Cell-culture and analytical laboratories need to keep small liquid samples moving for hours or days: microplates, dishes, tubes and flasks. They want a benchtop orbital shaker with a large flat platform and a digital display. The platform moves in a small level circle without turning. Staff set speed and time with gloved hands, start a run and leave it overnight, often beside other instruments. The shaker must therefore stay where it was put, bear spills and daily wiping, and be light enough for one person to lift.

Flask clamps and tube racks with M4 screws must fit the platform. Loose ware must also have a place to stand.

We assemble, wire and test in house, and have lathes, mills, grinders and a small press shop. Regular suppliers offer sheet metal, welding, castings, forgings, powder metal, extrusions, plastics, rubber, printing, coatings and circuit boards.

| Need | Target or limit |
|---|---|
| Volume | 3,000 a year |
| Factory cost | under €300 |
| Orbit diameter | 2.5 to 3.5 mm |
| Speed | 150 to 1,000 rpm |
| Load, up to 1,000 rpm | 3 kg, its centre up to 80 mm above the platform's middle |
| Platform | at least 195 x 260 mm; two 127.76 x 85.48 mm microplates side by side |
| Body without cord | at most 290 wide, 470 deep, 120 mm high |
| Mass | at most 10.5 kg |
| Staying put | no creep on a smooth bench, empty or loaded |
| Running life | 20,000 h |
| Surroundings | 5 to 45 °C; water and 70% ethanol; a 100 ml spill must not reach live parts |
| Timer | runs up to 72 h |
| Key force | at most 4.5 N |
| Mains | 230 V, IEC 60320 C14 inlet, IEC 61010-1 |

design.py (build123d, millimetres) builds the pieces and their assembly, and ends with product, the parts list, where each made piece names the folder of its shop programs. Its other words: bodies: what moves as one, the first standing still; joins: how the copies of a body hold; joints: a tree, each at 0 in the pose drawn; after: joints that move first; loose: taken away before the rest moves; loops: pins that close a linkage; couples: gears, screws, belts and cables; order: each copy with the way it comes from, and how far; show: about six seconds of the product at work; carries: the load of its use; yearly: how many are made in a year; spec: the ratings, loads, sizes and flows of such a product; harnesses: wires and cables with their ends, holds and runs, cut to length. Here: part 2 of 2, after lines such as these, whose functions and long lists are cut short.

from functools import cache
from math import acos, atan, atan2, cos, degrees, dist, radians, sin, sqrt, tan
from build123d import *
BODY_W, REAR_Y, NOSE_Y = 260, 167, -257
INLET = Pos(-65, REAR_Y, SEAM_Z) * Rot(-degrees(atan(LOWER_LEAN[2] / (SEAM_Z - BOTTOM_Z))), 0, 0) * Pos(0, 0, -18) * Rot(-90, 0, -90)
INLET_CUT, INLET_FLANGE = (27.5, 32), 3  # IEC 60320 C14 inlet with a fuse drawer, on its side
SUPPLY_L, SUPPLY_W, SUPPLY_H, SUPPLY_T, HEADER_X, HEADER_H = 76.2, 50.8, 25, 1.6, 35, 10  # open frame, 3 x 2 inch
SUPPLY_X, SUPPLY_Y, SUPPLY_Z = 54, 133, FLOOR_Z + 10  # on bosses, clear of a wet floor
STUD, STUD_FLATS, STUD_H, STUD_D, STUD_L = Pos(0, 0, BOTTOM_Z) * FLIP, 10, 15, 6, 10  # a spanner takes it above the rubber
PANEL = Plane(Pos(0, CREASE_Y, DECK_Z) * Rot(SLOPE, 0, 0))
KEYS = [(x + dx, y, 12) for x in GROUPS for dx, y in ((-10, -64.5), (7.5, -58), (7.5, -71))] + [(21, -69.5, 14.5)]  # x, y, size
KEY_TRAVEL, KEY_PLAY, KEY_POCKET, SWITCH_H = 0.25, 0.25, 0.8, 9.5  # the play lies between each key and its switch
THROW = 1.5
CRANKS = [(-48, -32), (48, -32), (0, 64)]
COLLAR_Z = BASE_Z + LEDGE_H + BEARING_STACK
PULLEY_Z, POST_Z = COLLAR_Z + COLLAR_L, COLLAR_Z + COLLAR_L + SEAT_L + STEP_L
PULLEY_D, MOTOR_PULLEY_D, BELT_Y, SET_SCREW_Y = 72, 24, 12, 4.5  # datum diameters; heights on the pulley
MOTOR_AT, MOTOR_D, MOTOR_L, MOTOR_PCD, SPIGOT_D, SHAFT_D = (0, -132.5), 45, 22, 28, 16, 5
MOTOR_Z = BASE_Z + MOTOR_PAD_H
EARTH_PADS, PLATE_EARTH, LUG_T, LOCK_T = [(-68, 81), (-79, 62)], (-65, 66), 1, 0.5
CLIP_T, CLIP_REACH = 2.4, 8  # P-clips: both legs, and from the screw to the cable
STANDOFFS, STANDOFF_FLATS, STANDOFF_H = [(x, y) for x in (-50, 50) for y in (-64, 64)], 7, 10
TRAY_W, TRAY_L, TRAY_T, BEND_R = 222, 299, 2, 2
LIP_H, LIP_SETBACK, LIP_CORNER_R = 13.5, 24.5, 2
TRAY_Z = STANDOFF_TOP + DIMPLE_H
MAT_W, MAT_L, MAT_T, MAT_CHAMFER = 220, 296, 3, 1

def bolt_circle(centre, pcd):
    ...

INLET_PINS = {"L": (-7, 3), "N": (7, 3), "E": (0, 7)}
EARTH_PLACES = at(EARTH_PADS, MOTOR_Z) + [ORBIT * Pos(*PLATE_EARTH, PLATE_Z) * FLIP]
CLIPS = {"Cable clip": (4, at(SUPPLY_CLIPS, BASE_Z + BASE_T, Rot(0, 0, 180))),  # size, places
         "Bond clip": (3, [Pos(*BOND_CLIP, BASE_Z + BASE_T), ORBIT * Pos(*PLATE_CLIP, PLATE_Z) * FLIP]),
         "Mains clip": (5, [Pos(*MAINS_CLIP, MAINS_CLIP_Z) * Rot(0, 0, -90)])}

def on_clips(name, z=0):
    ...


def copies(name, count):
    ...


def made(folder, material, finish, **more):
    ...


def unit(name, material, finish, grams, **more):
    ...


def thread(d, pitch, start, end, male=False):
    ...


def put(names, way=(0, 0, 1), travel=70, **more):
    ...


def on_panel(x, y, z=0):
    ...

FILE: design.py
def wire_end(on, by, out, pins):
    places = {name: place.position for name, place in pins.items()}
    return {"on": on, "by": by, "out": list(out), "at": list(sum(places.values(), Vector()) / len(places)), "pins": {name: list(p) for name, p in places.items()}}


def inlet_tabs(*names):
    return wire_end("Mains inlet-1", "spade 6.3", -Plane(INLET).z_dir, {name: INLET * Pos(*INLET_PINS[name], -28) for name in names})


def supply_plug(side, pins):
    return {"on": "Power supply-1", "by": f"JST VH {pins}", "at": [SUPPLY_X + side * HEADER_X, SUPPLY_Y, SUPPLY_Z + SUPPLY_T + HEADER_H], "out": Z, "row": [0, 1, 0]}


def earth_lug(k, out):
    face = Plane(EARTH_PLACES[k]).offset(LOCK_T)
    return {"on": f"Earth screw-{k + 1}", "by": "ring M4", "at": list(face.origin), "out": out, "row": list(face.z_dir)}


def clip_hold(name, k):
    d, place = CLIPS[name][0], Plane(on_clips(name)[k - 1])
    return {"by": f"{name}-{k}", "at": list(place.from_local_coords((-CLIP_REACH - d / 2, 0, (d + CLIP_T) / 2))), "along": list(place.y_dir)}


Z, BELOW, OUTWARD, INWARD = [0, 0, 1], [0, 0, -1], list(PANEL.z_dir), list(-PANEL.z_dir)
MOTOR = "brushless DC motor 24 V 20 W, 4000 rpm, Hall sensors, 45 x 22, shaft 5"
SWITCH = "tactile switch 6 x 6 x 9.5, surface mount, 1.6 N"
WHITE = "#f1f0f5 plastic"
MOTOR_LEADS = {"U": "brown", "V": "orange", "W": "yellow", "GND": "black", "+5V": "red", "HALL1": "green", "HALL2": "blue", "HALL3": "white"}

product = {
    "name": "Digital orbital shaker",
    "yearly": 3000,
    "pieces": {
        "Lower housing": made("lower_housing", "PC-ABS V0", WHITE),
        "Upper housing": made("upper_housing", "PC-ABS V0", WHITE),
        "Blanking cover": made("blanking_cover", "PC-ABS V0", WHITE),
        "Suction foot": made("foot", "rubber NBR", "black rubber"),
        "Keypad": made("keypad", "PET", "#d6d5db plastic", flexible=True),
        "Display filter": made("display_filter", "PET", "#3a060a clear"),
        "Main board": made("main_board", "FR4", "green circuit board"),
        "Damping pad": made("damping_pad", "foam", "black foam"),
        "Drive base": made("drive_base", "cast iron", "black paint"),
        "Bearing spacer": made("spacer", "free-cutting steel 11SMnPb30", "blackened steel"),
        "Outer spacer": made("outer_spacer", "free-cutting steel 11SMnPb30", "blackened steel"),
        "Eccentric": made("eccentric", "alloy steel 42CrMo4", "steel"),
        "Weighted pulley": made("pulley", "sintered steel", "blackened steel"),
        "Motor plate": made("motor_plate", "mild steel S235", "zinc steel"),
        "Motor pulley": made("motor_pulley", "free-cutting steel 11SMnPb30", "blackened steel"),
        "Bearing housing": made("bearing_housing", "free-cutting steel 11SMnPb30", "blackened steel"),
        "Drive plate": made("drive_plate", "aluminium 6061-T6", "aluminium"),
        "Drip cap": made("drip_cap", "rubber NBR", "black rubber"),
        "Tray": made("tray", "aluminium 5052-H32", "aluminium"),
        "Mat": made("mat", "rubber NBR", "black rubber"),
        **{name: {"bought": size} for size, names in {
            "TAPPING 3.5x13": ["Housing screw", "Mains clip screw"], "TAPPING 3x10": ["Cover screw"], "TAPPING 3x8": ["Board screw", "Supply screw"],
            "ISO7045 M4x12": ["Base screw"], "ISO7045 M4x10": ["Clip screw", "Tension screw"], "ISO7045 M4x8": ["Bond clip screw"], "ISO7045 M4x6": ["Earth screw"],
            "ISO7380 M4x8": ["Post screw", "Tray screw"], "ISO7380 M4x10": ["Plate screw"], "ISO10642 M3x6": ["Motor screw"],
            "ISO4026 M4x10": ["Pulley set screw"], "ISO4026 M3x5": ["Motor set screw"], "ISO7089 M4": ["Tension washer", "Clip washer"],
            "INSERT M6x10": ["Foot insert"],
            "BEARING 6001": ["Main bearing outer ring", "Main bearing inner ring"],
            "BEARING 6000": ["Post bearing outer ring", "Post bearing inner ring"]}.items() for name in names},
        "Bore circlip": unit("bore circlip DIN 472 28 x 1.2, groove 29.4 x 1.3", "spring steel", "blackened steel", 1.8, flexible=True),
        "Shaft circlip": unit("shaft circlip DIN 471 12 x 1, groove 11.5 x 1.1", "spring steel", "blackened steel", 0.5, flexible=True),
        # their teeth bite through the tray's anodising, and earth it
        **{name: unit("toothed lock washer DIN 6798 A 4.3, 8 x 0.5", "spring steel", "zinc steel", 0.15) for name in ("Earth lock washer", "Tray lock washer")},
        **{name: unit("large or penny washer ISO7093 M4, 12 x 1, zinc steel", "mild steel", "zinc steel", 0.8) for name in ("Base washer", "Post washer")},
        "Stand-off": unit("male-female hexagon standoff M4 x 10 + 8, 7 across flats, brass", "brass", "brass", 3.6,
                          threads=[thread(4, 0.7, (0, 0, -1.05), (0, 0, -8), True), thread(4, 0.7, (0, 0, STANDOFF_H), (0, 0, 2))]),
        "Foot stud": unit("male-female hexagon standoff M6 x 15 + 10, 10 across flats, brass", "brass", "brass", 10.7,
                          threads=[thread(STUD_D, 1, (0, 0, -1.5), (0, 0, -STUD_L), True)]),
        "Belt": unit("V-belt Y, 6 x 4, inside length 600, datum length 615", "rubber", "black rubber", 14, flexible=True),
        "Motor": unit(MOTOR, "steel and copper", "steel", 170, threads=[thread(3, 0.5, (*p, 0), (*p, -5)) for p in bolt_circle((0, 0), MOTOR_PCD)]),
        "Motor shaft": unit(MOTOR, "steel", "steel", 6),
        "Power supply": unit("open frame power supply 230 V to 24 V, 2.7 A, 65 W, class II, to 80 C, 76.2 x 50.8 x 25", "circuit board", "green circuit board", 110),
        "Mains inlet": unit("IEC appliance inlet C14, 10 A, with fuse, snap-in, 3 mm panel", "pa6", "black plastic", 17),
        **{name: unit(f"nylon P-clip {d} mm, 10 wide, M4, black", "pa6", "black plastic", 0.6, flexible=True) for name, (d, _) in CLIPS.items()},
        "LED display": unit("LED display, 4 digits of 9.2 mm with colon, red, common cathode, 30 x 14 x 7.2", "epoxy", "black plastic", 4),
        "Key switch": unit(SWITCH, "pa6", "black plastic", 0.25),
        "Key button": unit(SWITCH, "pom", "grey plastic", 0.09),
    },
    "bodies": {
        "frame": [],
        "rotor": ["Motor shaft-1", "Motor pulley-1", "Motor set screw-1"],
        **{f"crank {k}": [f"{name}-{k}" for name in ("Eccentric", "Main bearing inner ring", "Bearing spacer", "Shaft circlip", "Weighted pulley", "Pulley set screw",
                                                     "Post bearing inner ring", "Post washer", "Post screw")] + [f"Main bearing inner ring-{k + 3}"] for k in (1, 2, 3)},
        "tray": ["Tray-1", "Drive plate-1", *copies("Bearing housing", 3), *copies("Post bearing outer ring", 3), *copies("Plate screw", 9), *copies("Stand-off", 4), *copies("Tray screw", 4),
                 *copies("Drip cap", 4), *copies("Tray lock washer", 4), "Earth lock washer-3", "Earth screw-3", "Bond clip-2", "Clip washer-5", "Bond clip screw-2"],
        "mat": ["Mat-1"],
        **{f"button {k}": [f"Key button-{k}"] for k in range(1, 8)},
    },
    "joins": [  # the drive's machine screws, set screws and stand-offs are also held by a dry threadlocker
        ["Keypad-1", "Upper housing-1", "glue"], ["Display filter-1", "Keypad-1", "glue"], ["Mains inlet-1", "Lower housing-1", "snap"],
        ["Damping pad-1", "Lower housing-1", "glue"],
        *[[name, "Main board-1", "solder"] for name in copies("LED display", 2) + copies("Key switch", 7)],
        *[[f"Suction foot-{k}", f"Foot stud-{k}", "overmould"] for k in range(1, 7)],
        *[[name, "Lower housing-1", "press"] for name in copies("Foot insert", 6)],
        *[[f"Drip cap-{k}", f"Stand-off-{k}", "press"] for k in range(1, 5)],
        *[[name, "Drive base-1", "press"] for name in copies("Main bearing outer ring", 6)],
        *[[f"Main bearing inner ring-{k + 1}", f"Eccentric-{k % 3 + 1}", "press"] for k in range(6)],
        *[pair for k in (1, 2, 3) for pair in ([f"Post bearing outer ring-{k}", f"Bearing housing-{k}", "press"],
                                               [f"Bore circlip-{k}", "Drive base-1", "snap"], [f"Shaft circlip-{k}", f"Eccentric-{k}", "snap"])],  # circlips are sprung in with pliers
    ],
    "joints": [
        {"name": "motor", "type": "hinge", "on": "frame", "moves": "rotor", "at": [*MOTOR_AT, MOTOR_Z], "axis": Z},
        *[{"name": f"crank {k}", "type": "hinge", "on": "frame", "moves": f"crank {k}", "at": [*p, COLLAR_Z], "axis": Z} for k, p in enumerate(CRANKS, 1)],
        {"name": "post", "type": "hinge", "on": "crank 1", "moves": "tray", "at": [CRANKS[0][0], CRANKS[0][1] - THROW, POST_Z], "axis": Z},
        {"name": "mat", "type": "slide", "on": "tray", "moves": "mat", "at": [0, -THROW, TRAY_Z + TRAY_T], "axis": Z, "range": [0, 30], "loose": True},
        *[{"name": f"button {k}", "type": "slide", "on": "frame", "moves": f"button {k}", "at": on_panel(x, y), "axis": INWARD, "range": [0, KEY_TRAVEL]} for k, (x, y, _) in enumerate(KEYS, 1)],
    ],
    "loops": [{"between": ["tray", f"crank {k + 1}"], "at": [CRANKS[k][0], CRANKS[k][1] - THROW, POST_Z], "axis": Z} for k in (1, 2)],
    "couples": [{"follows": f"crank {k}", "drive": "motor", "ratio": MOTOR_PULLEY_D / PULLEY_D, "between": [f"Weighted pulley-{k}", "Motor pulley-1"], "belt": "Belt-1"} for k in (1, 2, 3)],
    "carries": [{"on": ["Mat-1"], "newtons": 36}],
    "harnesses": [
        {"name": "Mains", "after": "Mains clip screw-1", "ends": {"inlet": inlet_tabs("L", "N"), "supply": supply_plug(-1, 3)},
         "holds": {"clip": clip_hold("Mains clip", 1)},
         "runs": [{"via": ["inlet", 42, "clip", 68, [5, 122, 60], "supply"], "cover": "sleeve"}],
         "wires": [["L", "inlet.L", "supply.1", "0.75 mm2 brown", 0.3], ["N", "inlet.N", "supply.3", "0.75 mm2 blue", 0.3]]},
        {"name": "Earth", "after": "Earth screw-1", "ends": {"inlet": inlet_tabs("E"), "base": earth_lug(0, [0, 1, 0])},
         "runs": [["inlet", 48, "base"]], "wires": [["PE", "inlet.E", "base.1", "0.75 mm2 green-yellow"]]},
        # a loop of fine-stranded wire between two clips takes up the orbit, so that neither crimp is flexed
        {"name": "Bond", "after": "Bond clip screw-2",
         "ends": {"base": {**earth_lug(1, [-0.7, -0.7, 0]), "after": "Earth screw-2"}, "plate": earth_lug(2, [-0.5, -0.87, 0])},
         "holds": {"fixed": {**clip_hold("Bond clip", 1), "after": "Bond clip screw-1"}, "moving": clip_hold("Bond clip", 2)},
         "runs": [{"via": ["base", 20, "fixed", 90, [-86, 0, 60], "moving", 20, "plate"], "cover": "braid"}],
         "wires": [["PE", "base.1", "plate.1", "0.75 mm2 green-yellow silicone flex"]]},
        {"name": "Supply", "after": "Clip screw-3",
         "ends": {"supply": supply_plug(1, 2), "board": {"board": "Main board-1", "ref": "J1"}},
         "holds": {f"clip {k}": clip_hold("Cable clip", k) for k in (1, 2, 3)},
         "runs": [["supply", 82, [92, 115, 64], "clip 1", 71, "clip 2", 104, "clip 3", 135, [92, -150, 52], [75, -172, 36], "board"]],
         "wires": [["VIN", "supply.1", "board.1", "AWG18 red", 1.2], ["GND", "supply.2", "board.2", "AWG18 black", 1.2]]},
        {"name": "Motor", "after": "Clip screw-3",
         "ends": {"motor": {"on": "Motor-1", "by": "lead", "at": [0, MOTOR_AT[1] - MOTOR_D / 2, MOTOR_Z - 14], "out": [0, -1, 0], "row": [1, 0, 0], "pitch": 1.1},
                  "board": {"board": "Main board-1", "ref": "J2"}},
         "runs": [{"via": ["motor", 120, [15, -190, 31], "board"], "cover": "sleeve"}],
         "wires": [[net, f"motor.{k}", f"board.{k}", f"AWG26 {colour}", 0.9 if k < 4 else 0.02] for k, (net, colour) in enumerate(MOTOR_LEADS.items(), 1)]},
    ],
    "order": [
        put("Lower housing-1"),
        put(copies("Foot insert", 6), BELOW, 20),
        # each foot is pressed round its stud in the mould, and then screwed into its insert
        *[step for k in range(1, 7) for step in ({"group": f"foot {k}", "steps": [put(f"Foot stud-{k}"), put(f"Suction foot-{k}", in_place="poured")]}, put(f"@foot {k}", BELOW, 20))],
        put("Blanking cover-1"), put("Cover screw-1", BELOW, 20),
        put("Mains inlet-1", Plane(INLET).z_dir, 40),
        put("Power supply-1"), put(copies("Supply screw", 4)),
        put("Mains clip-1"), put("Clip washer-6"), put("Mains clip screw-1"),
        put("Damping pad-1"),
        {"group": "drive", "steps": [
            put("Drive base-1"),
            # the bearings are pressed onto the eccentric by their inner rings, and then into the well by their outer rings; the spacers pass the force on
            *[step for k in (1, 2, 3) for step in ({"group": f"spindle {k}", "steps": [
                put(f"Eccentric-{k}"), put([f"Main bearing outer ring-{k + 3}", f"Main bearing inner ring-{k + 3}"], BELOW, 30),
                put(f"Bearing spacer-{k}", BELOW, 20), put(f"Outer spacer-{k}", BELOW, 20),
                put([f"Main bearing outer ring-{k}", f"Main bearing inner ring-{k}"], BELOW, 20), put(f"Shaft circlip-{k}", BELOW, 20)]}, put(f"@spindle {k}"))],
            put(copies("Bore circlip", 3)),
            put(copies("Weighted pulley", 3)), put(copies("Pulley set screw", 3), (0, 1, 0), 35),
            {"group": "motor", "steps": [put(["Motor-1", "Motor shaft-1"]), put("Motor plate-1"), put(copies("Motor screw", 3)), put("Motor pulley-1"), put("Motor set screw-1", (-1, 0, 0), 20)]},
            put("@motor"), put("Belt-1", in_place="wound"),  # the endless belt is laid over the pulleys with the motor slid back in its notch
            {"group": "plate", "steps": [
                put("Drive plate-1"),
                *[step for k in (1, 2, 3) for step in ({"group": f"post bearing {k}", "steps": [
                    put(f"Bearing housing-{k}"), put([f"Post bearing outer ring-{k}", f"Post bearing inner ring-{k}"])]}, put(f"@post bearing {k}", BELOW, 20))],
                put(copies("Plate screw", 9)), put(copies("Stand-off", 4)),
                *[put(name, BELOW, 20) for name in ("Earth lock washer-3", "Earth screw-3", "Bond clip-2", "Clip washer-5", "Bond clip screw-2")]]},
            # the plate goes on only with the cranks in phase; the belt is still slack, and is tensioned after it
            put("@plate"), put(copies("Post washer", 3)), put(copies("Post screw", 3)),
            put(copies("Tension washer", 2)), put(copies("Tension screw", 2))]},
        put("@drive"), put(copies("Base washer", 8), BELOW, 20), put(copies("Base screw", 8), BELOW, 20),
        put(copies("Earth lock washer", 2)), put(copies("Earth screw", 2)),
        put(copies("Cable clip", 3)), put("Bond clip-1"), put(copies("Clip washer", 4)), put("Bond clip screw-1"), put(copies("Clip screw", 3)),
        {"group": "top", "steps": [
            put("Upper housing-1"), put("Display filter-1", OUTWARD, 20), put("Keypad-1", OUTWARD, 20),
            {"group": "board", "steps": [put("Main board-1"), put(copies("LED display", 2), OUTWARD, 20), put(copies("Key switch", 7) + copies("Key button", 7), OUTWARD, 20)]},
            put("@board", INWARD), put(copies("Board screw", 6), INWARD)]},
        put("@top"), put(copies("Housing screw", 11), BELOW),
        put(copies("Drip cap", 4)), put("Tray-1"), put(copies("Tray lock washer", 4)), put(copies("Tray screw", 4)), put("Mat-1"),
    ],
    "spec": {
        "size": [REAR_Y - NOSE_Y + INLET_FLANGE, BODY_W, TRAY_Z + LIP_H],
        "grams": 9400,
        "volts": 230, "watts": 25, "rpm": 1200, "range_c": [-10, 60], "meets": ["water", "ethanol"],
        "mates": [["Tray-1", "M4"]],
        "work": [{"drive": "motor", "by": "motor", "out": "crank 1", "travel": 120, "newtons": 80, "rated": 48}],
        "loads": [{"on": "Tray-1", "newtons": 59, "way": [1, 0, 0]}],
        "acts": [
            {"act": "lift", "joint": "mat", "from": 0, "to": 30, "grip": "Mat-1", "at": [-MAT_W / 2, -MAT_L / 2 - THROW, TRAY_Z + TRAY_T + 1], "hold": "Tray-1",
             "by": ["its weight"], "curve": [[0, 1.9], [30, 1.9]], "source": "worked"},
            # the finger presses the key of the film, and this presses the button
            {"act": "key press", "joint": "button 7", "from": 0, "to": KEY_TRAVEL, "grip": "Key button-7", "at": on_panel(*KEYS[-1][:2]), "hold": "Upper housing-1",
             "by": ["the bought switch's snap dome", "the embossed film"], "curve": [[0, 1.1], [0.15, 3.4], [0.22, 3], [KEY_TRAVEL, 3.8]], "source": "worked"},
        ],
    },
    "show": [{"light": True, "seconds": 0.4}, {"move": {"button 1": KEY_TRAVEL}, "seconds": 0.2}, {"move": {"button 1": 0}, "seconds": 0.2},
             {"move": {"motor": 1080}, "seconds": 1.4}, {"move": {"motor": 7560}, "seconds": 4, "steady": True}],
}
